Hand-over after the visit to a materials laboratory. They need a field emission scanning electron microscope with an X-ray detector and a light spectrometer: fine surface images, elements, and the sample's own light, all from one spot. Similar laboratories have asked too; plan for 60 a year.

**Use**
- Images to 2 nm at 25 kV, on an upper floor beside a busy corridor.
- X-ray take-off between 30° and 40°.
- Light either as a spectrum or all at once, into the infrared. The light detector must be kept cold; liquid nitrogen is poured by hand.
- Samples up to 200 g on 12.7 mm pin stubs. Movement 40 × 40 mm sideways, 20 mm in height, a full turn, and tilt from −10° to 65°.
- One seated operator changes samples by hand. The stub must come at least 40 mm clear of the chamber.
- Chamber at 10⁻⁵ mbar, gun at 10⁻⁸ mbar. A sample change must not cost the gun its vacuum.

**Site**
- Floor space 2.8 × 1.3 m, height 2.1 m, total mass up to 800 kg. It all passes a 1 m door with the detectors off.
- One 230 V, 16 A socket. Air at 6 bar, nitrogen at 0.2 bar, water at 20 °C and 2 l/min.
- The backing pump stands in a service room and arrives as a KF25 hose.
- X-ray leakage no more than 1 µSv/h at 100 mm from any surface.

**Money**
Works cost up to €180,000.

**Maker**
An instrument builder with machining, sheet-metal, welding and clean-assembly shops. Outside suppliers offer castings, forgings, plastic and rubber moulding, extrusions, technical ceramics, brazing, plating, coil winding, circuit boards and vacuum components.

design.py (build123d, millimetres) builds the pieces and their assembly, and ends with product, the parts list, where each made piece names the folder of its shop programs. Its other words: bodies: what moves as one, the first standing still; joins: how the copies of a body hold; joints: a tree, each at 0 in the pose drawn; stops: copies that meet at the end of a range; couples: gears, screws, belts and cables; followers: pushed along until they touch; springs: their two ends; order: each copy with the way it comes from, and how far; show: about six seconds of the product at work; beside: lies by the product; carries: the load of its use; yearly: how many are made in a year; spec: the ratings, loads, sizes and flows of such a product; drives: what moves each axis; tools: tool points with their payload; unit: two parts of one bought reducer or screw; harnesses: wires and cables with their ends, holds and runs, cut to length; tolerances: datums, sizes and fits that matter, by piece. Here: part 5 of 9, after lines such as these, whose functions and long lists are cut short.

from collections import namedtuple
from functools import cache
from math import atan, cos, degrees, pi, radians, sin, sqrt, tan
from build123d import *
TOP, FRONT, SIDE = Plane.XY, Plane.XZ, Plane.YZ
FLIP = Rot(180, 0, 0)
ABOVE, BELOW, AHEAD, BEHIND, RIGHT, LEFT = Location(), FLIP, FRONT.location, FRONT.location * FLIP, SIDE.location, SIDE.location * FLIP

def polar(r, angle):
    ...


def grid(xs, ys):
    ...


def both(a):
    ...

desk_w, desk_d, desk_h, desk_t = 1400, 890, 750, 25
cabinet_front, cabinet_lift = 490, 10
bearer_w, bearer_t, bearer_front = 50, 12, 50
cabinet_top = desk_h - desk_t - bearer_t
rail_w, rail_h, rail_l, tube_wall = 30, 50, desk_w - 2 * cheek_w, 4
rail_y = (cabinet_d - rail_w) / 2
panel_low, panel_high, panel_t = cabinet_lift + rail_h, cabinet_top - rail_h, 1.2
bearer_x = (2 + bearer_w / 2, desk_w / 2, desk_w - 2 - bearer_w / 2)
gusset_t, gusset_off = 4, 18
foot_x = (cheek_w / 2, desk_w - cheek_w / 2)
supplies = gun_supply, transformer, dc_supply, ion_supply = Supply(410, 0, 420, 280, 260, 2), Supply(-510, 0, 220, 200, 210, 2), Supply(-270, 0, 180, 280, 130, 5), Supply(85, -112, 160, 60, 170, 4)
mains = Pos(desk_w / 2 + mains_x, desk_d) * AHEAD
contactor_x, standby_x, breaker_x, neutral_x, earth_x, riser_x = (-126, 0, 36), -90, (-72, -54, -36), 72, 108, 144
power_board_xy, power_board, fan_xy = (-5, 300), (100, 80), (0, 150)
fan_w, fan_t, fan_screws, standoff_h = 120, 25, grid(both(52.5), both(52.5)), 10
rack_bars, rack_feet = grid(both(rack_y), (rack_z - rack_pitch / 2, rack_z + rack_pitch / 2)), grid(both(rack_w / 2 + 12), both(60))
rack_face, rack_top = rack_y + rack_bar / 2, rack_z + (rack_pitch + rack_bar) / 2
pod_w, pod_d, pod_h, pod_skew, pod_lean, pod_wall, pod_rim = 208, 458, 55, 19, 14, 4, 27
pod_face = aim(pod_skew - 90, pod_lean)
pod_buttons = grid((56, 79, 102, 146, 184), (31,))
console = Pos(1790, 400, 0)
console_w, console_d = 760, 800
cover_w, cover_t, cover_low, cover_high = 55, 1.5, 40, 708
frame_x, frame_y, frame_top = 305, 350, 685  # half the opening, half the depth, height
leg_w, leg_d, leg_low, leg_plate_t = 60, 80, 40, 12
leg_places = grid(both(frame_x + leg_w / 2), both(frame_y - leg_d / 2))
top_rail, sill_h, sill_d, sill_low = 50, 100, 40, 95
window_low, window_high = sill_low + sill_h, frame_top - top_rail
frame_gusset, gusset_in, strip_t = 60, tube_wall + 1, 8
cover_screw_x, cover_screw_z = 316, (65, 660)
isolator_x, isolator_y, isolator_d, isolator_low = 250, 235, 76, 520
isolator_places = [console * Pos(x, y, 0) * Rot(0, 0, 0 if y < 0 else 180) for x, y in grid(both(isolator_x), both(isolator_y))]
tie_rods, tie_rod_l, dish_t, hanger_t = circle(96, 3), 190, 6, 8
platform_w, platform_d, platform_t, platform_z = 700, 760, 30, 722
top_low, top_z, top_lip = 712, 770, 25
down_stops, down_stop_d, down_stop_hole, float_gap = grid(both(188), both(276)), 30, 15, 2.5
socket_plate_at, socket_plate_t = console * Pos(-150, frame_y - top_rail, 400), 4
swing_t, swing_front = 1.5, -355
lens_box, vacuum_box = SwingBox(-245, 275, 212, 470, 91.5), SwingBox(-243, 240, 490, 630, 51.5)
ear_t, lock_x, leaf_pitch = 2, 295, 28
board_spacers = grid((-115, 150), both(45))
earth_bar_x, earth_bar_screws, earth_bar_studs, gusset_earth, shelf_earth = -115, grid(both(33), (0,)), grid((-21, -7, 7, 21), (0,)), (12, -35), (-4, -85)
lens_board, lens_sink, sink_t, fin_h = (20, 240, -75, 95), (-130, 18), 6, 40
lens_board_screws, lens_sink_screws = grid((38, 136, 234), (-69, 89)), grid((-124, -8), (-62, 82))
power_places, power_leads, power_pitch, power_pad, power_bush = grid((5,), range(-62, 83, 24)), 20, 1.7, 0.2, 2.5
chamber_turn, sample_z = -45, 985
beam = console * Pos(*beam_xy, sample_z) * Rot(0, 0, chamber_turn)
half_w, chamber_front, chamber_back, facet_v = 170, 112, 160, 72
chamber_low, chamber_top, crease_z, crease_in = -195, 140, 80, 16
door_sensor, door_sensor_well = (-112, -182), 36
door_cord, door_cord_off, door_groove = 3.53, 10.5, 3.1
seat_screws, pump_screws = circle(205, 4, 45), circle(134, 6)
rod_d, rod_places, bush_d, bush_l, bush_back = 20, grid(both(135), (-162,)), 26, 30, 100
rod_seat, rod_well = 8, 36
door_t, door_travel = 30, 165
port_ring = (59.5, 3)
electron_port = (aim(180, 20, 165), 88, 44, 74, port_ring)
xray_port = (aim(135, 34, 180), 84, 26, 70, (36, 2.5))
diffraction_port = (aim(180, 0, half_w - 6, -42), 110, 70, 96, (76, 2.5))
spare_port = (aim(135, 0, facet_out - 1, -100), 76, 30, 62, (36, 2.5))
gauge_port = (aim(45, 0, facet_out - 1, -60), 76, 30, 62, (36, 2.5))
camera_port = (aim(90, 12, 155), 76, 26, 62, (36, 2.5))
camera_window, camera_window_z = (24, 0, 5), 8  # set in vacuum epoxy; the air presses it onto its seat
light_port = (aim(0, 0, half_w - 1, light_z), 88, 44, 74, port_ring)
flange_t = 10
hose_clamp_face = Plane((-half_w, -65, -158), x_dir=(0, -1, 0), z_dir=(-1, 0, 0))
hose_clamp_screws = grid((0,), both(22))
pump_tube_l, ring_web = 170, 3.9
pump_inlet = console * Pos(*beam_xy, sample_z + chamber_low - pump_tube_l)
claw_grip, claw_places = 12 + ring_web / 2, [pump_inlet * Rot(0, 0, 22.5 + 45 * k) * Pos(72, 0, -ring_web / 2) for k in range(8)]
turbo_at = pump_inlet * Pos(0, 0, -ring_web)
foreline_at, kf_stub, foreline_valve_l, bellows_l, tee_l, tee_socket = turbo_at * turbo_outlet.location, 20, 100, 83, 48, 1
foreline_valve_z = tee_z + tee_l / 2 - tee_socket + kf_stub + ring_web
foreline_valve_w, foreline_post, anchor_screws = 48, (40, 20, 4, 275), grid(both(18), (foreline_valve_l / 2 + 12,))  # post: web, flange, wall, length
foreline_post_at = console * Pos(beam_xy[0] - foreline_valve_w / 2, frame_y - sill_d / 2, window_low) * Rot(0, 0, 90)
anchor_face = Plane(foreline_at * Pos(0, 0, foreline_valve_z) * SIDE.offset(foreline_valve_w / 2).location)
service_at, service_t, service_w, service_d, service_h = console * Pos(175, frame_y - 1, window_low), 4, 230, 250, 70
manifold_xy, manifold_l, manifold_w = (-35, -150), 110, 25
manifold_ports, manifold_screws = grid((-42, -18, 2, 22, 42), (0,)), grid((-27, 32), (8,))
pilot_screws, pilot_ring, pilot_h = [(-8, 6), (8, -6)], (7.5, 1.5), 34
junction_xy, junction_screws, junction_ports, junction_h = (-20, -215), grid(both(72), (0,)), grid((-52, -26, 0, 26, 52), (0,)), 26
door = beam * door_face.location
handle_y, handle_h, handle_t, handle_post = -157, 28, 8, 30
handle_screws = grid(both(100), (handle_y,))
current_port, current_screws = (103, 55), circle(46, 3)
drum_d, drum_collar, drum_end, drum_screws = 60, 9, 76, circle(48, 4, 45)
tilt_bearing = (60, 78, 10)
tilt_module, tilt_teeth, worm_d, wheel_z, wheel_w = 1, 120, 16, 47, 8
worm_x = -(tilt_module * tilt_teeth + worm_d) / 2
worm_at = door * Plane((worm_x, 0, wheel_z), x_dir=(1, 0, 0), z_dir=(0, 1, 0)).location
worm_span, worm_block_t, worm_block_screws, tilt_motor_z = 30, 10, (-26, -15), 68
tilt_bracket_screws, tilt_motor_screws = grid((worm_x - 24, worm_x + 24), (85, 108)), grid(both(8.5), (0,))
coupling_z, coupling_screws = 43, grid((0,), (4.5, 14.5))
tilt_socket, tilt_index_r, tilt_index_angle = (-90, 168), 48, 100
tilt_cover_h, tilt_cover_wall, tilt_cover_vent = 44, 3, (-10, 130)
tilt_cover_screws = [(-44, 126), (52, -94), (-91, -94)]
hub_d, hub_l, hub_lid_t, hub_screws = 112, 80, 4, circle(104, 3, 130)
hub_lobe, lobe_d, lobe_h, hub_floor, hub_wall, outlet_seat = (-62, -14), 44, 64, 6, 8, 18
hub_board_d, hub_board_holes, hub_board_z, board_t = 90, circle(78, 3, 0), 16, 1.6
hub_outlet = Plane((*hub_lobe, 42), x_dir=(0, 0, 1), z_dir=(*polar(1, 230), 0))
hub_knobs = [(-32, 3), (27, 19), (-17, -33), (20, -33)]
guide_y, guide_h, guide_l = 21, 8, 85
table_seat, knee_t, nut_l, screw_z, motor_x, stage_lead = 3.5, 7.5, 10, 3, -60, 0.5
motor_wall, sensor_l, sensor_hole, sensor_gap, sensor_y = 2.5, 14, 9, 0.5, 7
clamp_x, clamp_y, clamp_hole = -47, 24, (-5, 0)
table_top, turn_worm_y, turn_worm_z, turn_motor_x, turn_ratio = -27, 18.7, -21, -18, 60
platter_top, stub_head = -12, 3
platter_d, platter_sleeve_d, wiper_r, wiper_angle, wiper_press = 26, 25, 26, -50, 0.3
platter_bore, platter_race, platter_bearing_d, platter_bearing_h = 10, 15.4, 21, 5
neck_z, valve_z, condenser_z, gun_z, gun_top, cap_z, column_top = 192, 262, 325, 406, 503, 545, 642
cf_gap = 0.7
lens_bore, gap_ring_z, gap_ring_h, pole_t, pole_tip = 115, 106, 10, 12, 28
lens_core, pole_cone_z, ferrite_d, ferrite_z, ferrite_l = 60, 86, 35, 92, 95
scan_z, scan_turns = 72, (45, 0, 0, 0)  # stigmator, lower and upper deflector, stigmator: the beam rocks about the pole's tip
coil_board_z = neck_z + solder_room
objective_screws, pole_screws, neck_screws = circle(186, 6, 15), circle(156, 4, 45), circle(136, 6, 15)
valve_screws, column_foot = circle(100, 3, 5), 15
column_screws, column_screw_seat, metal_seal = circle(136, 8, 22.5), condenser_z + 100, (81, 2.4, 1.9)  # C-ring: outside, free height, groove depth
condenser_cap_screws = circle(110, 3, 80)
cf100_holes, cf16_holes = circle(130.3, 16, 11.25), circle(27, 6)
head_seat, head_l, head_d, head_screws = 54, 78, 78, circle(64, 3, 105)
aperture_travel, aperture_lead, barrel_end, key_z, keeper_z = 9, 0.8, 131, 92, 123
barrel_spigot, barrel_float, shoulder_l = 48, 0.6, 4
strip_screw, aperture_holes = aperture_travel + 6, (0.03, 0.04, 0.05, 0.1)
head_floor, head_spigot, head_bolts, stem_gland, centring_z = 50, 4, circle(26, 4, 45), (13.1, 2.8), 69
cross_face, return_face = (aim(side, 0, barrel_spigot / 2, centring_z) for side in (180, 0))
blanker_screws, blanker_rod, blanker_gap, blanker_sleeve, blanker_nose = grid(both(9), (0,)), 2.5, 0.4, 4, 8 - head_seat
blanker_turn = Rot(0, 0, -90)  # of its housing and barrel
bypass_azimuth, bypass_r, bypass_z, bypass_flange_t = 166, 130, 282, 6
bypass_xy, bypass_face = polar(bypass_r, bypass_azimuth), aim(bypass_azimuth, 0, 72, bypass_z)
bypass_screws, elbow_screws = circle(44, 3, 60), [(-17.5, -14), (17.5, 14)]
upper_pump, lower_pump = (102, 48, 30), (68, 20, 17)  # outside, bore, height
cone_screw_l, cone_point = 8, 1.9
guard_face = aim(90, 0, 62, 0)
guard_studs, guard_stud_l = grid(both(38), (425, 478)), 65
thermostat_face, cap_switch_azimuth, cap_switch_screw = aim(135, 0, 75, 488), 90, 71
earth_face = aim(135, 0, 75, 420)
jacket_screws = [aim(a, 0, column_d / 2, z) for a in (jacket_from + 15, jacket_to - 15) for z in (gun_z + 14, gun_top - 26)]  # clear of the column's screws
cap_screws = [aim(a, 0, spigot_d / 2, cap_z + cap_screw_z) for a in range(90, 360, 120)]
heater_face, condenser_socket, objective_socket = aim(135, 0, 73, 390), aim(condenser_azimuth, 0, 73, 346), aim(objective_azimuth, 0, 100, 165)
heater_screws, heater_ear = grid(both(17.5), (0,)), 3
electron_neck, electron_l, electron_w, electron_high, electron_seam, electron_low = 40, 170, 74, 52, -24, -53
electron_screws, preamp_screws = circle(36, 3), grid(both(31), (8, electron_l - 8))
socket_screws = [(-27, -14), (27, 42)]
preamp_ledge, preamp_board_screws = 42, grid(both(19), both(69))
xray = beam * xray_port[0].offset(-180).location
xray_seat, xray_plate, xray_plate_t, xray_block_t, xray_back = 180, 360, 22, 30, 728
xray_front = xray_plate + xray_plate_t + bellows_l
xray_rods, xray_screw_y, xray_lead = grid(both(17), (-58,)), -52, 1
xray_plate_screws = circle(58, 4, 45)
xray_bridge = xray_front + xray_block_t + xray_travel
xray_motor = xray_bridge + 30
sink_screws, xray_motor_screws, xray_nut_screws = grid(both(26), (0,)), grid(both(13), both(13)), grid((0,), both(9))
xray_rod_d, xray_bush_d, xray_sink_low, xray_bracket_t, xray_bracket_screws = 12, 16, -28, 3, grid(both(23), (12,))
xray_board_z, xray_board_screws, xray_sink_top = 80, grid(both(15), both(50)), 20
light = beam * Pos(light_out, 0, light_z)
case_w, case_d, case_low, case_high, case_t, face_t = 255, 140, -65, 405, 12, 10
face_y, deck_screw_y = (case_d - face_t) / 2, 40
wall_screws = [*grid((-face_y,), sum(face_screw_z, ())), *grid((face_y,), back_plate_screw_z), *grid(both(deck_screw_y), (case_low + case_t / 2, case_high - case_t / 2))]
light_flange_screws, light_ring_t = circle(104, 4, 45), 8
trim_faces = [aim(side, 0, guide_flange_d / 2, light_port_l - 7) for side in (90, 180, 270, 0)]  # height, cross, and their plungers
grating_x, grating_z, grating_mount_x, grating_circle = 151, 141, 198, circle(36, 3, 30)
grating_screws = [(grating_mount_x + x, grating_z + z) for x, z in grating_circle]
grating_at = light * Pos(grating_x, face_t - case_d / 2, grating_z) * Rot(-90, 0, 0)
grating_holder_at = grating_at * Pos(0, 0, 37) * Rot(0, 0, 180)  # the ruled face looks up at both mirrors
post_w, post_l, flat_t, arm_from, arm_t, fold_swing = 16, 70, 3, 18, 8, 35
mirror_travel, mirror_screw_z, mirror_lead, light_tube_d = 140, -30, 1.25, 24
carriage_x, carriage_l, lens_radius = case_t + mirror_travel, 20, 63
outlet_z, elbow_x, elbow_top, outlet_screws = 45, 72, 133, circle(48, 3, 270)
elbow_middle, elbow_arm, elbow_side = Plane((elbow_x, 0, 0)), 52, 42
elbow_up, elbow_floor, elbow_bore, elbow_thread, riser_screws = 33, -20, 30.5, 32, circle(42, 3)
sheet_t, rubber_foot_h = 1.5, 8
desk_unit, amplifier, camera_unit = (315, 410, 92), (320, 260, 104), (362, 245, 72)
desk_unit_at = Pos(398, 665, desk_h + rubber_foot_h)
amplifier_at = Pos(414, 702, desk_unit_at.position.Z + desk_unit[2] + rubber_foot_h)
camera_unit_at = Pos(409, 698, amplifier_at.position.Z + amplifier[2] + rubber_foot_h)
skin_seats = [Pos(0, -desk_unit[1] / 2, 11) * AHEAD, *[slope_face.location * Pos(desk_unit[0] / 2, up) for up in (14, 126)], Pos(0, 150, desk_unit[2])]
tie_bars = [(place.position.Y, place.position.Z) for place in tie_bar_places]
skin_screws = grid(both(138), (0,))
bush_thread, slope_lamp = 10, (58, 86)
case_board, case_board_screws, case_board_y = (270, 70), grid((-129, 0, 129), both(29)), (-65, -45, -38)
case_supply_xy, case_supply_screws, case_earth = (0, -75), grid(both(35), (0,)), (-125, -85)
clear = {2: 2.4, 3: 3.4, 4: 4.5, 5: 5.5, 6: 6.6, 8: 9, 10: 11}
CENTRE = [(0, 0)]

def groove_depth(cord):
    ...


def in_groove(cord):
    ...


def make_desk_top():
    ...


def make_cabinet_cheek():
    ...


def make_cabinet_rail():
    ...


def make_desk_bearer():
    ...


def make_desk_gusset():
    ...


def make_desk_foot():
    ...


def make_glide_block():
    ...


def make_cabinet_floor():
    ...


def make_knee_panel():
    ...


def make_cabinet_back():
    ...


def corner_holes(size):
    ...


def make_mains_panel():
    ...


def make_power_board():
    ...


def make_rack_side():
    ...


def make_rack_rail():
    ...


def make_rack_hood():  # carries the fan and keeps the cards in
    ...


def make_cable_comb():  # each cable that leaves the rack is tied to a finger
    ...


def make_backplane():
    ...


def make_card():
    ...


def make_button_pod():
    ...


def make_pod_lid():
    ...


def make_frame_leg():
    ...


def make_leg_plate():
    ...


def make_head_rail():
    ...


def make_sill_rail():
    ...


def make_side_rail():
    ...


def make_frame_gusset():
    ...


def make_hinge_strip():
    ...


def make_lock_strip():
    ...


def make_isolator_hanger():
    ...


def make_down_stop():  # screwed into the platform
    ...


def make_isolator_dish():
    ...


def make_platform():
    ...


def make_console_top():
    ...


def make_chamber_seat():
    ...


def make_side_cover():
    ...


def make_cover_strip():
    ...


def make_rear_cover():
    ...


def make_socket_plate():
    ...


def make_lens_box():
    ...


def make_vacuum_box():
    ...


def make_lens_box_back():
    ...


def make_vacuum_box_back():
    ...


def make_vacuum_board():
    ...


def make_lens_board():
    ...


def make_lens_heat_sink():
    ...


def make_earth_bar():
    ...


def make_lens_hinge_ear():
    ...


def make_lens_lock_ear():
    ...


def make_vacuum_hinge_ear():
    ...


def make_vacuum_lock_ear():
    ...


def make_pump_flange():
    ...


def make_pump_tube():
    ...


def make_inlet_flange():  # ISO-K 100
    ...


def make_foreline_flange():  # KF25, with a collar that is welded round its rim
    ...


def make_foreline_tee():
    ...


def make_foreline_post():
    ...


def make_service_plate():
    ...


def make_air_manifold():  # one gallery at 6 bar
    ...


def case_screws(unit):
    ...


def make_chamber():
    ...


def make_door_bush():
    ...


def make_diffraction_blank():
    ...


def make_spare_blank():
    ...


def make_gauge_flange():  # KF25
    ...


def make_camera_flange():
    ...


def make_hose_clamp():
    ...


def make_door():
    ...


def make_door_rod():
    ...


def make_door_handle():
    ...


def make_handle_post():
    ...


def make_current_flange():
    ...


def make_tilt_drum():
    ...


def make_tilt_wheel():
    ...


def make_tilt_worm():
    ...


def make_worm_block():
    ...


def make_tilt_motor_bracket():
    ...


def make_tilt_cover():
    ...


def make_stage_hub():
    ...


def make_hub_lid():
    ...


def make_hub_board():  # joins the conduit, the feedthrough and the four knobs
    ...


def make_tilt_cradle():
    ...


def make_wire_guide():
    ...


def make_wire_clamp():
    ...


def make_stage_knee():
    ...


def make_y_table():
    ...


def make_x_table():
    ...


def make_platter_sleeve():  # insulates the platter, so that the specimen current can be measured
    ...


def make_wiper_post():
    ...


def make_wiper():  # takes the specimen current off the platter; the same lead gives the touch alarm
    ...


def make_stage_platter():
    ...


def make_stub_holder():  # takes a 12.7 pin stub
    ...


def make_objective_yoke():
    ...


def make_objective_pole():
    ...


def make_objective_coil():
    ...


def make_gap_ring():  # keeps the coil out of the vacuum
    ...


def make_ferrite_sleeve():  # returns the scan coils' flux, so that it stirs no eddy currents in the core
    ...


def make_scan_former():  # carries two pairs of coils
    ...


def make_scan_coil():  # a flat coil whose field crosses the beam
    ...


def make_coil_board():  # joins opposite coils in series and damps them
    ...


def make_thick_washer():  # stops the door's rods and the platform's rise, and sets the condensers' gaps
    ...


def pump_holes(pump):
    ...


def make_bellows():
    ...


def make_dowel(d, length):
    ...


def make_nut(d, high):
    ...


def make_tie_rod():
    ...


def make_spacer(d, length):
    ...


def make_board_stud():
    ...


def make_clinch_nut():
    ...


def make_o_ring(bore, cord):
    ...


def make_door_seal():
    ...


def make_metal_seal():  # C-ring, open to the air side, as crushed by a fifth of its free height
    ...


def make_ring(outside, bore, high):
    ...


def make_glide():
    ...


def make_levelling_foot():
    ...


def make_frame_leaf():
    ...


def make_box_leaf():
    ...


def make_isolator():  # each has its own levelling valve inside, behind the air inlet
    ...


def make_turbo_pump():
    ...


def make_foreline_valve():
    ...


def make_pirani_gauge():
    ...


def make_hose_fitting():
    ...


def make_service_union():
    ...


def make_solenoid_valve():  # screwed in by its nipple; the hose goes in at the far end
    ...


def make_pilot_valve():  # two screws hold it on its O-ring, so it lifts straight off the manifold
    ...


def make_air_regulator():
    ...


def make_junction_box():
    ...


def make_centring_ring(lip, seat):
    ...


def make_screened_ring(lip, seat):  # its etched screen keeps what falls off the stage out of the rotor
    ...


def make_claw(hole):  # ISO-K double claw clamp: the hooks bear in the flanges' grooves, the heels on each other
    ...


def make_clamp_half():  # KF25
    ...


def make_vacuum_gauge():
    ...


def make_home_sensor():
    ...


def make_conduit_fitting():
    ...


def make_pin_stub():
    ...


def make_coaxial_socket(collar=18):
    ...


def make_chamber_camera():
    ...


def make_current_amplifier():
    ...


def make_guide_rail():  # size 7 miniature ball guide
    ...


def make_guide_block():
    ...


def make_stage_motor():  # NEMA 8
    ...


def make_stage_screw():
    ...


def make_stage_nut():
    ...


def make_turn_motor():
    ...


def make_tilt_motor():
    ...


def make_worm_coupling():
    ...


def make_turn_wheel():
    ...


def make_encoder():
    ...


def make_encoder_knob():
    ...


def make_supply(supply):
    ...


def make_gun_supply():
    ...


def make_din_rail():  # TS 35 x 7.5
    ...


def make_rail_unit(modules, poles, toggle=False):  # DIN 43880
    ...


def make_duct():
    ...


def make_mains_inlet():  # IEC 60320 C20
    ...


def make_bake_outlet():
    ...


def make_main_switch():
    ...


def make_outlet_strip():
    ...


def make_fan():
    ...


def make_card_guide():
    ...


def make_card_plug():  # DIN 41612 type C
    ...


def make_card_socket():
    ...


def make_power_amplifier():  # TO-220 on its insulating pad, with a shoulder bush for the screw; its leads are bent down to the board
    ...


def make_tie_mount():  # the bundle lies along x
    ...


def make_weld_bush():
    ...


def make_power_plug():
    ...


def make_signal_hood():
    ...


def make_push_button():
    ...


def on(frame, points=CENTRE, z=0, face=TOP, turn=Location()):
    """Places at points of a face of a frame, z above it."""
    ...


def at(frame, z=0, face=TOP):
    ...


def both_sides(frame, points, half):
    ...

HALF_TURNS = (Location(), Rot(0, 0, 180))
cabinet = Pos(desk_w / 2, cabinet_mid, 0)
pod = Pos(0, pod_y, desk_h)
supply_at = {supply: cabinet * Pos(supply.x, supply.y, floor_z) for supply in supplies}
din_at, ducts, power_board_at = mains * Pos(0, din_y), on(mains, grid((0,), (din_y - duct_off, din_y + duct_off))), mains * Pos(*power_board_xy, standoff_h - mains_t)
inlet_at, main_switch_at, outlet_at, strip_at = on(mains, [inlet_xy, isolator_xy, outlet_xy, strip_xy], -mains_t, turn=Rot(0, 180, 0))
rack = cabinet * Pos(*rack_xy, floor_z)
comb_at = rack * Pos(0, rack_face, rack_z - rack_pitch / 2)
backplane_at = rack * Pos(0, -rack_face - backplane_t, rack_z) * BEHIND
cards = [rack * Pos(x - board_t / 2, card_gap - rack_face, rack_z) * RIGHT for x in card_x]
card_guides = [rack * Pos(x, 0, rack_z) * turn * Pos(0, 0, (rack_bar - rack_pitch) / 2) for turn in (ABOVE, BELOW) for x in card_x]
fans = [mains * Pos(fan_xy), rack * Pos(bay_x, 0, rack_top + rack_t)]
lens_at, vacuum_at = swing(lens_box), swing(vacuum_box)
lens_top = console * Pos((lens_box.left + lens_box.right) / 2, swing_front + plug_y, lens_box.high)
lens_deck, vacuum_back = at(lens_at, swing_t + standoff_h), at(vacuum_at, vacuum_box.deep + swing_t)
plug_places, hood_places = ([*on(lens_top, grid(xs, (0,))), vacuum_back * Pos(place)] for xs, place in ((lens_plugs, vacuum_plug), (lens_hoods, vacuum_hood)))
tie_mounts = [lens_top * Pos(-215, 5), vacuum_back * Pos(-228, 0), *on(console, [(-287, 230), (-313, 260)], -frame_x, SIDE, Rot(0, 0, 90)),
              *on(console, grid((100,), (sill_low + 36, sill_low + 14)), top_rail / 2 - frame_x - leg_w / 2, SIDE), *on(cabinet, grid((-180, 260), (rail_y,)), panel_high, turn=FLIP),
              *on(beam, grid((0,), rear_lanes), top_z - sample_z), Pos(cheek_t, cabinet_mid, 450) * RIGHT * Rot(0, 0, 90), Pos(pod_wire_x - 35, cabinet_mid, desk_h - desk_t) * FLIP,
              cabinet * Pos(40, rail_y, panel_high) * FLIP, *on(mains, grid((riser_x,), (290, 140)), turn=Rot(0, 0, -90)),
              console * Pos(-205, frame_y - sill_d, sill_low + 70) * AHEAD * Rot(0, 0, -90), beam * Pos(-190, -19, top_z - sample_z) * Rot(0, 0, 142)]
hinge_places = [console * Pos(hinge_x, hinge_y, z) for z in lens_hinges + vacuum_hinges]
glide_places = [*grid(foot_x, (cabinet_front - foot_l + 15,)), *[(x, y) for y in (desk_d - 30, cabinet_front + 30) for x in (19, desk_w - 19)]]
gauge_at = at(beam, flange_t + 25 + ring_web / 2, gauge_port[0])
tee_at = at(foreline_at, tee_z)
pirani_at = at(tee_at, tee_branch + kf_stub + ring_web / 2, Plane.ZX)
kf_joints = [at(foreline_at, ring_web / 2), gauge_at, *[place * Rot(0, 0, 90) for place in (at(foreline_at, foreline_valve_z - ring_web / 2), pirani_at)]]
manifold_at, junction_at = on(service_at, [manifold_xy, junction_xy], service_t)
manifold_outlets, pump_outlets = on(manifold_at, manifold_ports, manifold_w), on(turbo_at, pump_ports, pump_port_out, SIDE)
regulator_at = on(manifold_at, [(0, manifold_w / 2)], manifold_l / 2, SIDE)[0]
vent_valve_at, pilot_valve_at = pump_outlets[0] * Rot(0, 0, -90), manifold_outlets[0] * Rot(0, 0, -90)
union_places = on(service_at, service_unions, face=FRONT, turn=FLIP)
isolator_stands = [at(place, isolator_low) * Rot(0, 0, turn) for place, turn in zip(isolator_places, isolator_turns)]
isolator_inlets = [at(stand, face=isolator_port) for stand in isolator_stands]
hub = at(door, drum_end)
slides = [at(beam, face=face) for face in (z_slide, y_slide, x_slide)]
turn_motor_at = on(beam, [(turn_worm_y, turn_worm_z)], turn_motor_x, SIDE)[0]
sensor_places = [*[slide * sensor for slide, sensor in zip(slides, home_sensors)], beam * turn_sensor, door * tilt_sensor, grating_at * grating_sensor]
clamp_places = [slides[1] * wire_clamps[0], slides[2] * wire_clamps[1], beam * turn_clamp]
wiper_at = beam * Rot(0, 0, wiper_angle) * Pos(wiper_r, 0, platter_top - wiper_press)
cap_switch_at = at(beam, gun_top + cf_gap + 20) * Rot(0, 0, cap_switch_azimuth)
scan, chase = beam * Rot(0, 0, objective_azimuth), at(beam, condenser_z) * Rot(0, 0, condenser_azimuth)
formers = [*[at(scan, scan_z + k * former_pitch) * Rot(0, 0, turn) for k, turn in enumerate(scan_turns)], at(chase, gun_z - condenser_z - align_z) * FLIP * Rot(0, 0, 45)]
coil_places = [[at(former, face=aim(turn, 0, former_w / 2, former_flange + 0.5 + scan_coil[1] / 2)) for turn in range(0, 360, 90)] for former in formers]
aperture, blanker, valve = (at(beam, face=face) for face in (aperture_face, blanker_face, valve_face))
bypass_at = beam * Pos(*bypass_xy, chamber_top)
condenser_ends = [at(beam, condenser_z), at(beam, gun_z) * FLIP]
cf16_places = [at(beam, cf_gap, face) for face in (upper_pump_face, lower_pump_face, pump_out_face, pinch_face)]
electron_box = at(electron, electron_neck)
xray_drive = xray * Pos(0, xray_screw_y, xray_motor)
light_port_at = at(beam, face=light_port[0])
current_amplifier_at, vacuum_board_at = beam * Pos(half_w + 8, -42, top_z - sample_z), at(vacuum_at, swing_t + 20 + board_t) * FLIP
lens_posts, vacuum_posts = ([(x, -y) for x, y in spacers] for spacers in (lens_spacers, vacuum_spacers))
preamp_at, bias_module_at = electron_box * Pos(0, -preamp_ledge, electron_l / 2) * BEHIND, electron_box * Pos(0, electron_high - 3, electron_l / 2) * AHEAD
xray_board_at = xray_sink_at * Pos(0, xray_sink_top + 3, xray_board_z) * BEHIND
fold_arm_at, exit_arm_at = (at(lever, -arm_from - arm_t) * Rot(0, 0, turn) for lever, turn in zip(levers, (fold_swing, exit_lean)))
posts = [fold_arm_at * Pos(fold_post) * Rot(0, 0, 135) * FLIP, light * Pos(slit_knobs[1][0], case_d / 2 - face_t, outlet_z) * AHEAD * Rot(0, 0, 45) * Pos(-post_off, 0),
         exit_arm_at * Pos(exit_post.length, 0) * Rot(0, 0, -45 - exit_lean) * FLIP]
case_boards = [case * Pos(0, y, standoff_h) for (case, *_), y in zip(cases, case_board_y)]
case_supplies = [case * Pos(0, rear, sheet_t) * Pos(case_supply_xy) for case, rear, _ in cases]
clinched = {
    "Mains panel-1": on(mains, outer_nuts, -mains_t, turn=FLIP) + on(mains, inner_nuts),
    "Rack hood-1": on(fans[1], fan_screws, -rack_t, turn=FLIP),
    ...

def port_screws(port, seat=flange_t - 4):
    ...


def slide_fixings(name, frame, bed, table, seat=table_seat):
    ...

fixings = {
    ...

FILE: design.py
    "lens back": ("Button screw M4x8", "lens box", on(lens_at, lens_posts, lens_box.deep + swing_t)),
    "vacuum posts": ("Button screw M4x8", "vacuum box", on(vacuum_at, vacuum_posts, turn=FLIP)),
    "vacuum back": ("Button screw M4x8", "vacuum box", on(vacuum_at, vacuum_posts, vacuum_box.deep + swing_t)),
    "board posts": ("Button screw M3x6", "vacuum box", on(vacuum_at, board_spacers, turn=FLIP)),
    "vacuum board": ("Button screw M3x6", "vacuum box", on(vacuum_at, board_spacers, swing_t + 21.6)),
    "earth bar": ("Button screw M4x8", "lens box", on(lens_top * Pos(earth_bar_x, 0), earth_bar_screws, 4)),
    "chamber": ("Cap screw M10x85", "frame", on(beam, seat_screws, platform_z - sample_z, turn=FLIP)),
    "pump flange": ("Cap screw M6x25", "frame", on(beam, pump_screws, chamber_low - 12, turn=FLIP)),
    "claws": ("Hexagon bolt M8x35", "frame", [at(place * FLIP, claw_grip + 8) for place in claw_places]),
    "foreline valve": ("Cap screw M5x10", "frame", on(anchor_face.location, anchor_screws, foreline_post[2])),
    "diffraction port": ("Cap screw M4x12", "frame", port_screws(diffraction_port)),
    "spare port": ("Cap screw M4x12", "frame", port_screws(spare_port)),
    "gauge port": ("Cap screw M4x12", "frame", port_screws(gauge_port)),
    "camera port": ("Cap screw M4x12", "frame", port_screws(camera_port)),
    "electron port": ("Cap screw M4x12", "frame", port_screws(electron_port)),
    "x-ray port": ("Cap screw M4x16", "frame", port_screws(xray_port, flange_t)),
    "light port": ("Cap screw M4x16", "frame", port_screws(light_port, flange_t)),
    "hose clamp": ("Cap screw M4x30", "frame", on(beam, hose_clamp_screws, 21, hose_clamp_face)),
    "door rods": ("Cap screw M8x30", "door", on(door, rod_places, door_t - 9)),
    "rod stops": ("Cap screw M8x30", "door", on(door, rod_places, -chamber_front - bush_back - door_travel - 4, turn=FLIP)),
    "handle": ("Cap screw M4x40", "door", on(door, handle_screws, door_t + handle_post + 3)),
    "current flange": ("Cap screw M3x8", "door", on(door * Pos(*current_port), current_screws, door_t + 3)),
    "worm blocks": ("Cap screw M4x40", "door", on(door, grid([worm_x + x for x in worm_block_screws], both(worm_span + worm_block_t / 2)), 2 * wheel_z - door_t)),
    "tilt motor": ("Cap screw M3x8", "door", on(worm_at, tilt_motor_screws, tilt_motor_z - 3, turn=FLIP)),
    "coupling": ("Set screw M3x5", "worm", on(at(worm_at, coupling_z), coupling_screws, 8, FRONT)),
    "tilt bracket": ("Cap screw M4x12", "door", on(door, tilt_bracket_screws, door_t + 3)),
    "tilt cover": ("Cap screw M4x40", "door", on(door, tilt_cover_screws, door_t + tilt_cover_h - 12)),
    "tilt wheel": ("Cone screw M5x8", "cradle", on(door, [(0, wheel_z + 18)], -drum_d / 2 - 7.5, FRONT, FLIP)),
    "hub": ("Cap screw M4x12", "cradle", on(hub, drum_screws, hub_floor)),
    "hub board": ("Button screw M3x6", "cradle", on(hub, hub_board_holes, hub_board_z + board_t)),
    "hub lid": ("Cap screw M3x12", "cradle", on(hub, hub_screws, hub_l + hub_lid_t)),
    "cradle": ("Cap screw M4x12", "cradle", on(door, drum_screws, -drum_collar - 3.5, turn=FLIP)),
    **slide_fixings("z", slides[0], "cradle", "knee", knee_t),
    **slide_fixings("y", slides[1], "knee", "y table"),
    **slide_fixings("x", slides[2], "y table", "x table"),
    **{f"{name} sensor": ("Cap screw M2x6", body, on(place, [(sensor_hole, 0)], 2)) for name, body, place in zip("zyxrtg", ("cradle", "knee", "y table", "x table", "door", "frame"), sensor_places)},
    **{f"{name} clamp": ("Cap screw M2x6", body, on(place, [clamp_hole], 3)) for name, body, place in zip("yxr", ("knee", "y table", "x table"), clamp_places)},
    "wiper": ("Cap screw M2x6", "x table", [at(wiper_at, 0.2)]),
    "aperture strip": ("Cap screw M2x3", "aperture rod", on(aperture, [(0, strip_screw - head_seat)], -0.2, FRONT, FLIP)),
    "stub": ("Set screw M3x5", "platter", on(beam, [(0, platter_top + 5)], 3.15 / 2 + 5, FRONT)),
    "objective": ("Cap screw M6x25", "frame", on(beam, objective_screws, chamber_top + column_foot)),
    "pole": ("Cap screw M4x16", "frame", on(beam, pole_screws, neck_z - 5)),
    "aperture block": ("Cap screw M6x25", "frame", on(beam, neck_screws, neck_z + 10)),
    "valve block": ("Cap screw M6x25", "frame", on(beam, valve_screws, valve_z + column_foot)),
    "lower pump": ("Vented screw M3x8", "frame", on(beam, pump_holes(lower_pump), condenser_z - 20)),
    "condenser caps": ("Cap screw M3x12", "frame", [p for end in condenser_ends for p in on(end, [(x, -y) for x, y in condenser_cap_screws], 4, turn=FLIP)]),
    "column": ("Cap screw M6x110", "frame", on(beam, column_screws, column_screw_seat)),
    "upper pump": ("Vented screw M3x8", "frame", on(beam, pump_holes(upper_pump), gun_z + 15)),
    "gun flange": ("Hexagon bolt M8x35", "frame", on(beam, cf100_holes, gun_top + cf_gap + 20)),
    "small flanges": ("Cap screw M4x16", "frame", [p for flange in cf16_places for p in on(flange, cf16_holes, 7.5)]),
    "jacket": ("Button screw M3x6", "frame", [at(beam, 1, face) for face in jacket_screws]),
    "gun cap": ("Cone screw M5x8", "frame", [at(beam, cone_screw_l - cone_point, face) for face in cap_screws]),
    "guard": ("Button screw M4x8", "frame", on(beam, guard_studs, guard_stud_l + 1.5, guard_face)),
    "heads": ("Cap screw M4x40", "frame", on(aperture, head_bolts, 32) + on(blanker, head_bolts, 32)),
    "centring": ("Spring plunger M10x23", "frame", [at(aperture, face=return_face)]),
    "cross knob": ("Fine screw M6x20", "frame", [at(aperture, face=cross_face)]),
    "aperture barrel": ("Shoulder screw 4x4", "frame", on(aperture, head_screws, head_l + shoulder_l)),
    "aperture keys": ("Dog screw M4x12", "frame", on(aperture, grid((0,), (key_z, keeper_z)), 15.9, FRONT)),
    "blanker stem": ("Cap screw M3x8", "frame", on(blanker, blanker_screws, head_floor + 4)),
    "cap switch": ("Cap screw M3x12", "frame", on(cap_switch_at, [(cap_switch_screw, 0)], 6)),
    "gun earth": ("Button screw M4x8", "frame", [at(beam, 0.8, earth_face)]),
    "heater socket": ("Cap screw M3x8", "frame", on(beam, heater_screws, heater_ear, heater_face)),
    "manifold": ("Cap screw M4x30", "frame", on(manifold_at, manifold_screws, manifold_w)),
    "pilot valve": ("Cap screw M4x40", "frame", on(pilot_valve_at, pilot_screws, pilot_h)),
    "junction box": ("Cap screw M4x12", "frame", on(junction_at, junction_screws, 6)),
    "blanker barrel": ("Cap screw M3x12", "frame", on(blanker * blanker_turn, head_screws, head_l + 3)),
    "bypass flange": ("Cap screw M3x12", "frame", on(bypass_at, bypass_screws, bypass_flange_t)),
    "bypass elbow": ("Cap screw M3x12", "frame", on(beam, elbow_screws, 6, bypass_face)),
    "detector housing": ("Cap screw M4x12", "frame", on(electron_box, electron_screws, 6)),
    "detector socket": ("Cap screw M3x8", "frame", on(electron_box, socket_screws, electron_l)),
    "preamplifier": ("Cap screw M3x12", "frame", on(electron_box, preamp_screws, 6 - electron_seam, FRONT)),
    "preamplifier board": ("Button screw M3x6", "frame", on(preamp_at, preamp_board_screws, board_t)),
    "x-ray board": ("Button screw M3x6", "x-ray head", on(xray_board_at, xray_board_screws, board_t)),
    "slide plate": ("Cap screw M6x25", "frame", on(xray, xray_plate_screws, xray_plate - 10, turn=FLIP)),
    "bridge": ("Cap screw M4x12", "frame", on(xray, xray_rods, xray_bridge + 6)),
    "x-ray nut": ("Cap screw M3x8", "frame", on(xray_drive, xray_nut_screws, xray_bridge + 10 - xray_motor)),
    "heat sink": ("Cap screw M4x30", "x-ray head", on(xray, sink_screws, xray_front + 9, turn=FLIP)),
    "x-ray motor": ("Button screw M3x6", "x-ray head", on(xray_drive, xray_motor_screws, -xray_bracket_t, turn=FLIP)),
    "x-ray bracket": ("Cap screw M3x8", "x-ray head", on(xray_drive, xray_bracket_screws, xray_screw_y - xray_sink_low + xray_bracket_t, FRONT)),
    "end cap": ("Cap screw M4x12", "x-ray head", on(xray, sink_screws, xray_back - 4)),
    "light flange": ("Cap screw M6x25", "frame", on(light, light_flange_screws, -light_ring_t - 8, SIDE, FLIP)),
    "mirror trim": ("Fine screw M6x20", "frame", [at(light_port_at, face=face) for face in trim_faces[:2]]),
    "mirror return": ("Spring plunger M10x23", "frame", [at(light_port_at, face=face) for face in trim_faces[2:]]),
    "near wall": ("Cap screw M4x16", "frame", on(light, wall_screws, 4, SIDE, FLIP)),
    "far wall": ("Cap screw M4x16", "frame", on(light, wall_screws, case_w - 4, SIDE)),
    "elbow mirror": ("Cap screw M4x16", "frame", on(light * Pos(case_w, 0, outlet_z), CENTRE, elbow_floor - 8, elbow_middle, FLIP)),
    "cryostat tube": ("Cap screw M4x16", "frame", on(light * Pos(case_w, 0, outlet_z), riser_screws, elbow_up + 8, elbow_middle)),
    "elbow": ("Cap screw M4x16", "frame", on(light * Pos(0, 0, outlet_z), outlet_screws, case_w - case_t + 4, SIDE, FLIP)),
    "carriage": ("Set screw M3x5", "mirror", [light * Pos(carriage_x + carriage_l / 2, 0, (light_tube_d - 0.05) / 2 + 5)]),
    "grating bracket": ("Cap screw M3x12", "frame", on(light, grating_screws, face_y + 2, FRONT)),
    "grating motor": ("Cap screw M3x8", "frame", on(grating_at, grating_circle, 3.2, turn=FLIP)),
    "grating holder": ("Set screw M3x5", "grating", on(grating_holder_at, [(0, 6)], 7.5, FRONT)),
    "fold arm": ("Set screw M3x5", "fold mirror", [fold_arm_at * Pos(0, 8, arm_t / 2) * BEHIND]),
    "exit arm": ("Set screw M3x5", "exit mirror", [exit_arm_at * Pos(0, 8, arm_t / 2) * BEHIND]),
    "direct post": ("Cap screw M4x16", "exit mirror", [at(posts[2], -arm_t) * FLIP]),
    "direct mirror": ("Cap screw M4x12", "frame", [at(light, case_w, SIDE)]),
    "entrance post": ("Cap screw M4x16", "fold mirror", [at(posts[0], -arm_t) * FLIP]),
    "exit post": ("Cap screw M4x12", "frame", [at(posts[1], -6) * FLIP]),
    **{f"case board {k}": ("Button screw M3x6", "frame", on(board, case_board_screws, board_t)) for k, board in enumerate(case_boards, 1)},
    **{f"case supply {k}": ("Button screw M3x6", "frame", on(supply, case_supply_screws, -sheet_t, turn=FLIP)) for k, supply in enumerate(case_supplies, 1)},
    "tie bars": ("Button screw M4x8", "frame", both_sides(desk_unit_at, tie_bars, desk_unit[0] / 2)),
    "desk unit skin": ("Button screw M3x6", "frame", [p for seat in skin_seats for p in on(desk_unit_at * seat, skin_screws)]),
    "amplifier hood": ("Tapping screw 2.9x9.5", "frame", both_sides(amplifier_at, case_screws(amplifier), amplifier[0] / 2)),
    "camera unit hood": ("Tapping screw 2.9x9.5", "frame", both_sides(camera_unit_at, case_screws(camera_unit), camera_unit[0] / 2)),
}


def screw_places(screw):
    return [place for kind, _, places in fixings.values() if kind == screw for place in places]


if __name__ == "__main__":
    assembly = Compound(children=[
        Pos(0, 0, desk_h - desk_t) * make_desk_top(),  # Desk top-1
        *[cabinet * turn * Pos(-desk_w / 2, 0, cabinet_lift) * make_cabinet_cheek() for turn in HALF_TURNS],  # Cabinet cheek
        *[place * make_cabinet_rail() for place in [cabinet * Pos(0, -rail_y, panel_low - rail_h / 2), cabinet * Pos(0, -rail_y, panel_high + rail_h / 2) * Rot(0, 180, 0)]],  # Cabinet rail
        *[cabinet * Pos(0, rail_y, z) * make_cabinet_rail() for z in (panel_low - rail_h / 2, panel_high + rail_h / 2)],  # Cabinet rail
        *[Pos(x, bearer_front, cabinet_top) * make_desk_bearer() for x in bearer_x],  # Desk bearer
        *[Pos(x, cabinet_front, cabinet_top) * make_desk_gusset() for x in (bearer_x[0] - gusset_off, bearer_x[2] + gusset_off)],  # Desk gusset
        *[Pos(x, cabinet_front, cabinet_lift) * make_desk_foot() for x in foot_x],  # Desk foot
        *[Pos(x, y, cabinet_lift) * make_glide_block() for x, y in glide_places],  # Glide block
        *[Pos(x, y, 0) * make_glide() for x, y in glide_places],  # Glide
        at(cabinet, panel_low) * make_cabinet_floor(),  # Cabinet floor-1

        Pos(desk_w / 2, cabinet_front, (panel_low + panel_high) / 2) * Rot(-90, 0, 0) * make_knee_panel(),  # Knee panel-1
        Pos(desk_w / 2, desk_d) * make_cabinet_back(),  # Cabinet back-1
        supply_at[gun_supply] * make_gun_supply(),  # Gun supply-1
        supply_at[transformer] * make_supply(transformer),  # Mains transformer-1
        supply_at[dc_supply] * make_supply(dc_supply),  # Low voltage supply-1
        supply_at[ion_supply] * make_supply(ion_supply),  # Ion pump supply-1
        mains * make_mains_panel(),  # Mains panel-1
        inlet_at * make_mains_inlet(),  # Mains inlet-1
        main_switch_at * make_main_switch(),  # Main switch-1
        outlet_at * make_bake_outlet(),  # Bake outlet-1
        strip_at * make_outlet_strip(),  # Outlet strip-1
        din_at * make_din_rail(),  # Mounting rail-1
        *[din_at * Pos(x, 0) * make_rail_unit(2, 3) for x in contactor_x],  # Contactor
        din_at * Pos(standby_x, 0) * make_rail_unit(1, 2),  # Standby supply-1
        *[din_at * Pos(x, 0) * make_rail_unit(1, 1, True) for x in breaker_x],  # Line breaker
        *[din_at * Pos(x, 0) * make_rail_unit(2, 4) for x in (neutral_x, earth_x)],  # Terminal block
        *[place * make_duct() for place in ducts],  # Duct
        *[place * make_ring(4.2, 3, standoff_h) for place in on(power_board_at, corner_holes(power_board), -standoff_h)],  # Standoff
        *[place * make_clinch_nut() for places in clinched.values() for place in places],  # Clinch nut
        power_board_at * make_power_board(),  # Power board-1
        *[place * make_fan() for place in fans],  # Fan
        *[rack * turn * make_rack_side() for turn in HALF_TURNS],  # Rack side
        *[rack * Pos(0, y, z) * make_rack_rail() for y, z in rack_bars],  # Rack rail
        comb_at * make_cable_comb(),  # Cable comb-1
        *[place * make_card_guide() for place in card_guides],  # Card guide
        backplane_at * make_backplane(),  # Backplane-1
        *[place * make_card_socket() for place in cards],  # Card socket
        *[place * make_card_plug() for place in cards],  # Card plug
        cards[0] * make_card(),  # Scan card-1
        cards[1] * make_card(),  # Video card-1
        cards[2] * make_card(),  # Stage card-1
        at(rack, rack_top) * make_rack_hood(),  # Rack hood-1
        pod * make_button_pod(),  # Button pod-1
        at(pod, pod_h - 2) * make_pod_lid(),  # Pod lid-1
        *[place * make_push_button() for place in on(pod, pod_buttons[:1], face=pod_face)],  # On button
        *[place * make_push_button() for place in on(pod, pod_buttons[1:2], face=pod_face)],  # Standby button
        *[place * make_push_button() for place in on(pod, pod_buttons[2:3], face=pod_face)],  # Off button
        *[place * make_push_button() for place in on(pod, pod_buttons[3:], face=pod_face)],  # Vacuum button
        *[place * make_nut(bush_thread, 5) for place in on(pod, pod_buttons, -pod_wall, pod_face, FLIP)],  # Bush nut
        *[console * Plane((x, y, (frame_top + leg_low) / 2), x_dir=(0, 0, x * y), z_dir=(0, y, 0)).location * make_frame_leg() for x, y in leg_places],  # Frame leg
        *[place * make_leg_plate() for place in on(console, leg_places, leg_low - leg_plate_t)],  # Leg plate
        *[place * make_levelling_foot() for place in on(console, leg_places)],  # Levelling foot
        *[place * make_head_rail() for place in on(console, grid((0,), both(frame_y - top_rail / 2)), frame_top - top_rail / 2)],  # Head rail
        *[place * make_sill_rail() for place in on(console, grid((0,), both(frame_y - sill_d / 2)), sill_low + sill_h / 2)],  # Sill rail
        *[console * Pos(x, 0, z) * Rot(0, 0, 90) * make_side_rail() for x, z in grid(both(frame_x + leg_w / 2), (sill_low + top_rail / 2, frame_top - top_rail / 2))],  # Side rail
        *[console * Pos(0, y, window_high) * turn * Pos(-frame_x, 0) * make_frame_gusset() for y in both(frame_y - gusset_in - gusset_t / 2) for turn in HALF_TURNS],  # Frame gusset
        console * Pos(-frame_x, -frame_y) * make_hinge_strip(),  # Hinge strip-1
        console * Pos(frame_x, -frame_y) * make_lock_strip(),  # Lock strip-1
        *[console * turn * Pos(0, -isolator_y, frame_top - hanger_t) * make_isolator_hanger() for turn in HALF_TURNS],  # Isolator hanger
        socket_plate_at * make_socket_plate(),  # Socket plate-1
        *[p * make_tie_rod() for place in isolator_places for p in on(place, tie_rods, frame_top + 9)],  # Tie rod
        *[p * make_nut(6, 5.2) for place in isolator_places for p in on(place, tie_rods, isolator_low - dish_t, turn=FLIP)],  # Dish nut
        *[at(p, isolator_low - dish_t) * make_isolator_dish() for p in isolator_places],  # Isolator dish
        *[place * make_isolator() for place in isolator_stands],  # Isolator
        at(console, platform_z) * make_platform(),  # Platform-1
        *[place * make_down_stop() for place in on(console, down_stops, platform_z)],  # Down stop
        at(console, top_low) * make_console_top(),  # Console top-1
        at(beam, platform_z + platform_t - sample_z) * make_chamber_seat(),  # Chamber seat-1
        *[console * turn * Pos(-console_w / 2, 0) * make_side_cover() for turn in HALF_TURNS],  # Side cover
        *[place * make_cover_strip() for place in on(console, grid(both(cover_screw_x - 1), (355,)), frame_y + cover_t, FRONT)],  # Cover strip
        console * Pos(0, frame_y) * make_rear_cover(),  # Rear cover-1
        *[place * make_frame_leaf() for place in hinge_places],  # Frame leaf
        *[place * make_box_leaf() for place in hinge_places[:2]],  # Box leaf
        *[place * make_box_leaf() for place in hinge_places[2:]],  # Box leaf
        lens_at * make_lens_box(),  # Lens box-1
        at(lens_at, lens_box.deep) * make_lens_box_back(),  # Lens box back-1
        console * Pos(lens_box.left, -frame_y, lens_box.low) * make_lens_hinge_ear(),  # Lens hinge ear-1
        console * Pos(lens_box.right, -frame_y - ear_t, lens_box.low) * make_lens_lock_ear(),  # Lens lock ear-1
        *[place * make_spacer(4, 90) for place in on(lens_at, lens_posts, swing_t)],  # Long spacer
        lens_top * Pos(earth_bar_x, 0) * make_earth_bar(),  # Earth bar-1
        *[place * make_weld_bush() for place in on(lens_at, lens_board_screws + lens_sink_screws, swing_t)],  # Weld bush
        lens_deck * make_lens_board(),  # Lens board-1
        lens_deck * make_lens_heat_sink(),  # Lens heat sink-1
        *[place * make_power_amplifier() for place in on(lens_deck, power_places, sink_t)],  # Power amplifier
        *[place * make_tie_mount() for place in tie_mounts],  # Tie mount
        *[place * make_power_plug() for place in plug_places],  # Power plug
        *[place * make_signal_hood() for place in hood_places],  # Signal hood
        vacuum_at * make_vacuum_box(),  # Vacuum box-1
        at(vacuum_at, vacuum_box.deep) * make_vacuum_box_back(),  # Vacuum box back-1
        console * Pos(vacuum_box.left, -frame_y, vacuum_box.low) * make_vacuum_hinge_ear(),  # Vacuum hinge ear-1
        console * Pos(vacuum_box.right, -frame_y - ear_t, vacuum_box.low) * make_vacuum_lock_ear(),  # Vacuum lock ear-1
        *[place * make_spacer(4, 50) for place in on(vacuum_at, vacuum_posts, swing_t)],  # Short spacer
        *[place * make_spacer(3, 20) for place in on(vacuum_at, board_spacers, swing_t)],  # Board spacer
        vacuum_board_at * make_vacuum_board(),  # Vacuum board-1
        beam * make_chamber(),  # Chamber-1
        at(beam, chamber_low) * FLIP * make_pump_flange(),  # Pump flange-1
        at(beam, chamber_low) * FLIP * in_groove(3) * make_o_ring(110, 3),  # Wide seal-1
        at(pump_inlet, 8) * make_pump_tube(),  # Pump tube-1
        pump_inlet * make_inlet_flange(),  # Inlet flange-1
        at(pump_inlet, -ring_web / 2) * make_screened_ring(101.7, 104),  # Inlet ring-1
        at(pump_inlet, -ring_web / 2) * make_o_ring(104, 5.3),  # Inlet seal-1
        turbo_at * make_turbo_pump(),  # Turbo pump-1
        *[place * make_claw(8) for place in claw_places],  # Tapped claw
        *[place * FLIP * make_claw(clear[8]) for place in claw_places],  # Plain claw
        *[place * make_centring_ring(26, 28) for place in kf_joints],  # Centring ring
        *[place * make_o_ring(28, 5) for place in kf_joints],  # Foreline seal
        *[joint * turn * make_clamp_half() for joint in kf_joints for turn in HALF_TURNS],  # Clamp half
        at(foreline_at, foreline_valve_z) * make_foreline_valve(),  # Foreline valve-1
        *[place * make_foreline_flange() for place in [at(foreline_at, ring_web) * FLIP, at(foreline_at, foreline_valve_z - ring_web), at(pirani_at, -ring_web / 2)]],  # Foreline flange
        at(foreline_at, ring_web + kf_stub) * make_bellows(),  # Bellows-1
        foreline_post_at * make_foreline_post(),  # Foreline post-1
        tee_at * make_foreline_tee(),  # Foreline tee-1
        at(pirani_at, ring_web / 2) * make_pirani_gauge(),  # Pirani gauge-1
        service_at * make_service_plate(),  # Service plate-1
        *[place * make_service_union() for place in union_places],  # Service union
        manifold_at * make_air_manifold(),  # Air manifold-1
        regulator_at * make_air_regulator(),  # Air regulator-1
        pilot_valve_at * make_pilot_valve(),  # Pilot valve-1
        pilot_valve_at * in_groove(pilot_ring[1]) * make_o_ring(*pilot_ring),  # Small seal-1
        vent_valve_at * make_solenoid_valve(),  # Vent valve-1
        *[place * make_hose_fitting() for place in manifold_outlets[1:] + isolator_inlets + pump_outlets[1:]],  # Hose fitting
        junction_at * make_junction_box(),  # Junction box-1
        at(beam, face=diffraction_port[0]) * make_diffraction_blank(),  # Diffraction blank-1
        at(beam, face=spare_port[0]) * make_spare_blank(),  # Spare blank-1
        at(beam, face=gauge_port[0]) * make_gauge_flange(),  # Gauge flange-1
        at(gauge_at, ring_web / 2) * make_vacuum_gauge(),  # Vacuum gauge-1
        at(beam, face=camera_port[0]) * make_camera_flange(),  # Camera flange-1
        at(beam, 28, camera_port[0]) * make_chamber_camera(),  # Chamber camera-1
        at(beam, camera_window_z, camera_port[0]) * make_ring(*camera_window),  # Camera window-1
        at(beam, face=diffraction_port[0]) * in_groove(2.5) * make_o_ring(*diffraction_port[4]),  # Large port seal-1
        *[end * make_metal_seal() for end in condenser_ends],  # Metal seal
        *[at(beam, face=port[0]) * in_groove(port_ring[1]) * make_o_ring(*port_ring) for port in (electron_port, light_port)],  # Port seal
        *[at(beam, face=port[0]) * in_groove(2.5) * make_o_ring(*spare_port[4]) for port in (spare_port, gauge_port, camera_port, xray_port)],  # Small port seal
        at(xray, xray_plate) * FLIP * in_groove(2.5) * make_o_ring(36, 2.5),  # Small port seal-5
        at(beam, valve_z) * in_groove(port_ring[1]) * make_o_ring(*port_ring),  # Port seal-3
        at(beam, face=hose_clamp_face) * make_hose_clamp(),  # Hose clamp-1
        current_amplifier_at * make_current_amplifier(),  # Current amplifier-1
        *[place * make_door_bush() for place in on(door, rod_places, turn=FLIP) + on(door, rod_places, -chamber_front - bush_back)],  # Door bush
        at(door, -groove_depth(door_cord) / 2) * make_door_seal(),  # Door seal-1
        door * Pos(*door_sensor, -22.5) * make_ring(8, 0, 22),  # Door sensor-1
        door * make_door(),  # Door-1
        *[place * make_door_rod() for place in on(door, rod_places, rod_seat, turn=FLIP)],  # Door rod
        *[place * make_thick_washer() for place in on(door, rod_places, -chamber_front - bush_back - door_travel, turn=FLIP)],  # Thick washer
        *[place * make_handle_post() for place in on(door, handle_screws, door_t)],  # Handle post
        door * Pos(0, handle_y, door_t + handle_post) * make_door_handle(),  # Door handle-1
        door * Pos(*current_port, door_t) * make_current_flange(),  # Current flange-1
        door * Pos(*current_port, door_t) * in_groove(2) * make_o_ring(24, 2),  # Nose seal-1
        door * Pos(*current_port, door_t + 6) * make_coaxial_socket(),  # Coaxial socket-1
        *[at(door, z) * make_ring(tilt_bearing[1], 69.1, tilt_bearing[2]) for z in (0, door_t - tilt_bearing[2])],  # Tilt bearing outer
        *[at(door, z) * make_ring(69, tilt_bearing[0], tilt_bearing[2]) for z in (0, door_t - tilt_bearing[2])],  # Tilt bearing inner
        at(door, door_t / 2) * make_o_ring(59.5, 3),  # Port seal-4
        door * make_tilt_drum(),  # Tilt drum-1
        at(door, drum_end - 14) * make_ring(36, 0, 14),  # Stage feedthrough-1
        door * make_tilt_wheel(),  # Tilt wheel-1
        door * Pos(*polar(tilt_index_r, tilt_index_angle), door_t + 1) * make_dowel(4, 20),  # Index pin-1
        worm_at * make_tilt_worm(),  # Tilt worm-1
        *[at(worm_at * turn, worm_span) * make_worm_block() for turn in (Location(), FLIP)],  # Worm block
        *[at(worm_at * turn, worm_span) * make_ring(13, 8.3, 5) for turn in (Location(), FLIP)],  # Worm bearing outer
        *[at(worm_at * turn, worm_span) * make_ring(8.2, 6, 5) for turn in (Location(), FLIP)],  # Worm bearing inner
        at(worm_at, coupling_z) * make_worm_coupling(),  # Worm coupling-1
        at(worm_at, tilt_motor_z - 3) * make_tilt_motor_bracket(),  # Tilt motor bracket-1
        at(worm_at, tilt_motor_z) * make_tilt_motor(),  # Tilt motor-1
        at(worm_at, tilt_motor_z - 14) * make_ring(6, 0, 25.95),  # Tilt motor shaft-1
        at(door, door_t) * make_tilt_cover(),  # Tilt cover-1
        hub * make_stage_hub(),  # Stage hub-1
        *[place * make_board_stud() for place in on(hub, hub_board_holes, hub_floor)],  # Board stud
        at(hub, hub_board_z) * make_hub_board(),  # Hub board-1
        at(hub, hub_l) * make_hub_lid(),  # Hub lid-1
        at(hub, outlet_seat, hub_outlet) * make_conduit_fitting(),  # Conduit fitting-1
        *[place * make_encoder() for place in on(hub, hub_knobs, hub_l + hub_lid_t)],  # Encoder
        *[place * make_encoder_knob() for place in on(hub, hub_knobs, hub_l + hub_lid_t)],  # Encoder knob
        beam * make_tilt_cradle(),  # Tilt cradle-1
        at(door, -drum_collar - 6) * make_wire_guide(),  # Wire guide-1
        beam * make_stage_knee(),  # Stage knee-1
        beam * make_y_table(),  # Y table-1
        beam * make_x_table(),  # X table-1
        *[p * make_guide_rail() for slide in slides for p in on(slide, grid((0,), both(guide_y)))],  # Guide rail
        *[p * make_guide_block() for slide in slides for p in on(slide, grid((0,), both(guide_y)))],  # Guide block
        *[place * make_stage_motor() for place in slides],  # Stage motor
        *[place * make_stage_screw() for place in slides],  # Stage screw
        *[place * make_stage_nut() for place in slides],  # Stage nut
        *[place * make_home_sensor() for place in sensor_places],  # Home sensor
        *[place * make_wire_clamp() for place in clamp_places],  # Wire clamp
        at(beam, table_top) * make_platter_sleeve(),  # Platter sleeve-1
        at(wiper_at, table_top - platter_top + wiper_press) * make_wiper_post(),  # Wiper post-1
        wiper_at * make_wiper(),  # Wiper-1
        at(beam, table_top - platter_bearing_h) * make_ring(platter_bearing_d, platter_race + 0.1, platter_bearing_h),  # Platter bearing outer-1
        at(beam, table_top - platter_bearing_h) * make_ring(platter_race, platter_bore, platter_bearing_h),  # Platter bearing inner-1
        at(beam, platter_top) * make_stage_platter(),  # Stage platter-1
        at(beam, table_top) * make_turn_wheel(),  # Turn wheel-1
        at(turn_motor_at, 12) * make_ring(7, 1.97, 12),  # Turn worm-1
        turn_motor_at * make_turn_motor(),  # Turn motor-1
        at(turn_motor_at, -11.95) * make_ring(2, 0, 35.95),  # Turn motor shaft-1
        at(beam, platter_top) * make_stub_holder(),  # Stub holder-1
        beam * make_pin_stub(),  # Pin stub-1
        at(beam, chamber_top) * make_objective_yoke(),  # Objective yoke-1
        at(beam, chamber_top) * in_groove(3) * make_o_ring(135, 3),  # Objective seal-1
        at(beam, neck_z) * make_objective_pole(),  # Objective pole-1
        at(beam, gap_ring_z + gap_ring_h) * make_objective_coil(),  # Objective coil-1
        at(beam, gap_ring_z) * make_gap_ring(),  # Gap ring-1
        at(beam, gap_ring_z + gap_ring_h / 2) * make_o_ring(110, 3),  # Wide seal-2
        at(beam, gap_ring_z + gap_ring_h / 2) * make_o_ring(*port_ring),  # Port seal-5
        at(beam, scan_z - 1) * make_o_ring(7.5, 1.5),  # Small seal-2
        *[place * make_scan_former() for place in formers],  # Scan former
        *[place * make_scan_coil() for places in coil_places for place in places],  # Scan coil
        at(scan, coil_board_z) * make_coil_board(),  # Coil board-1
        at(beam, ferrite_z) * make_ferrite_sleeve(),  # Ferrite sleeve-1
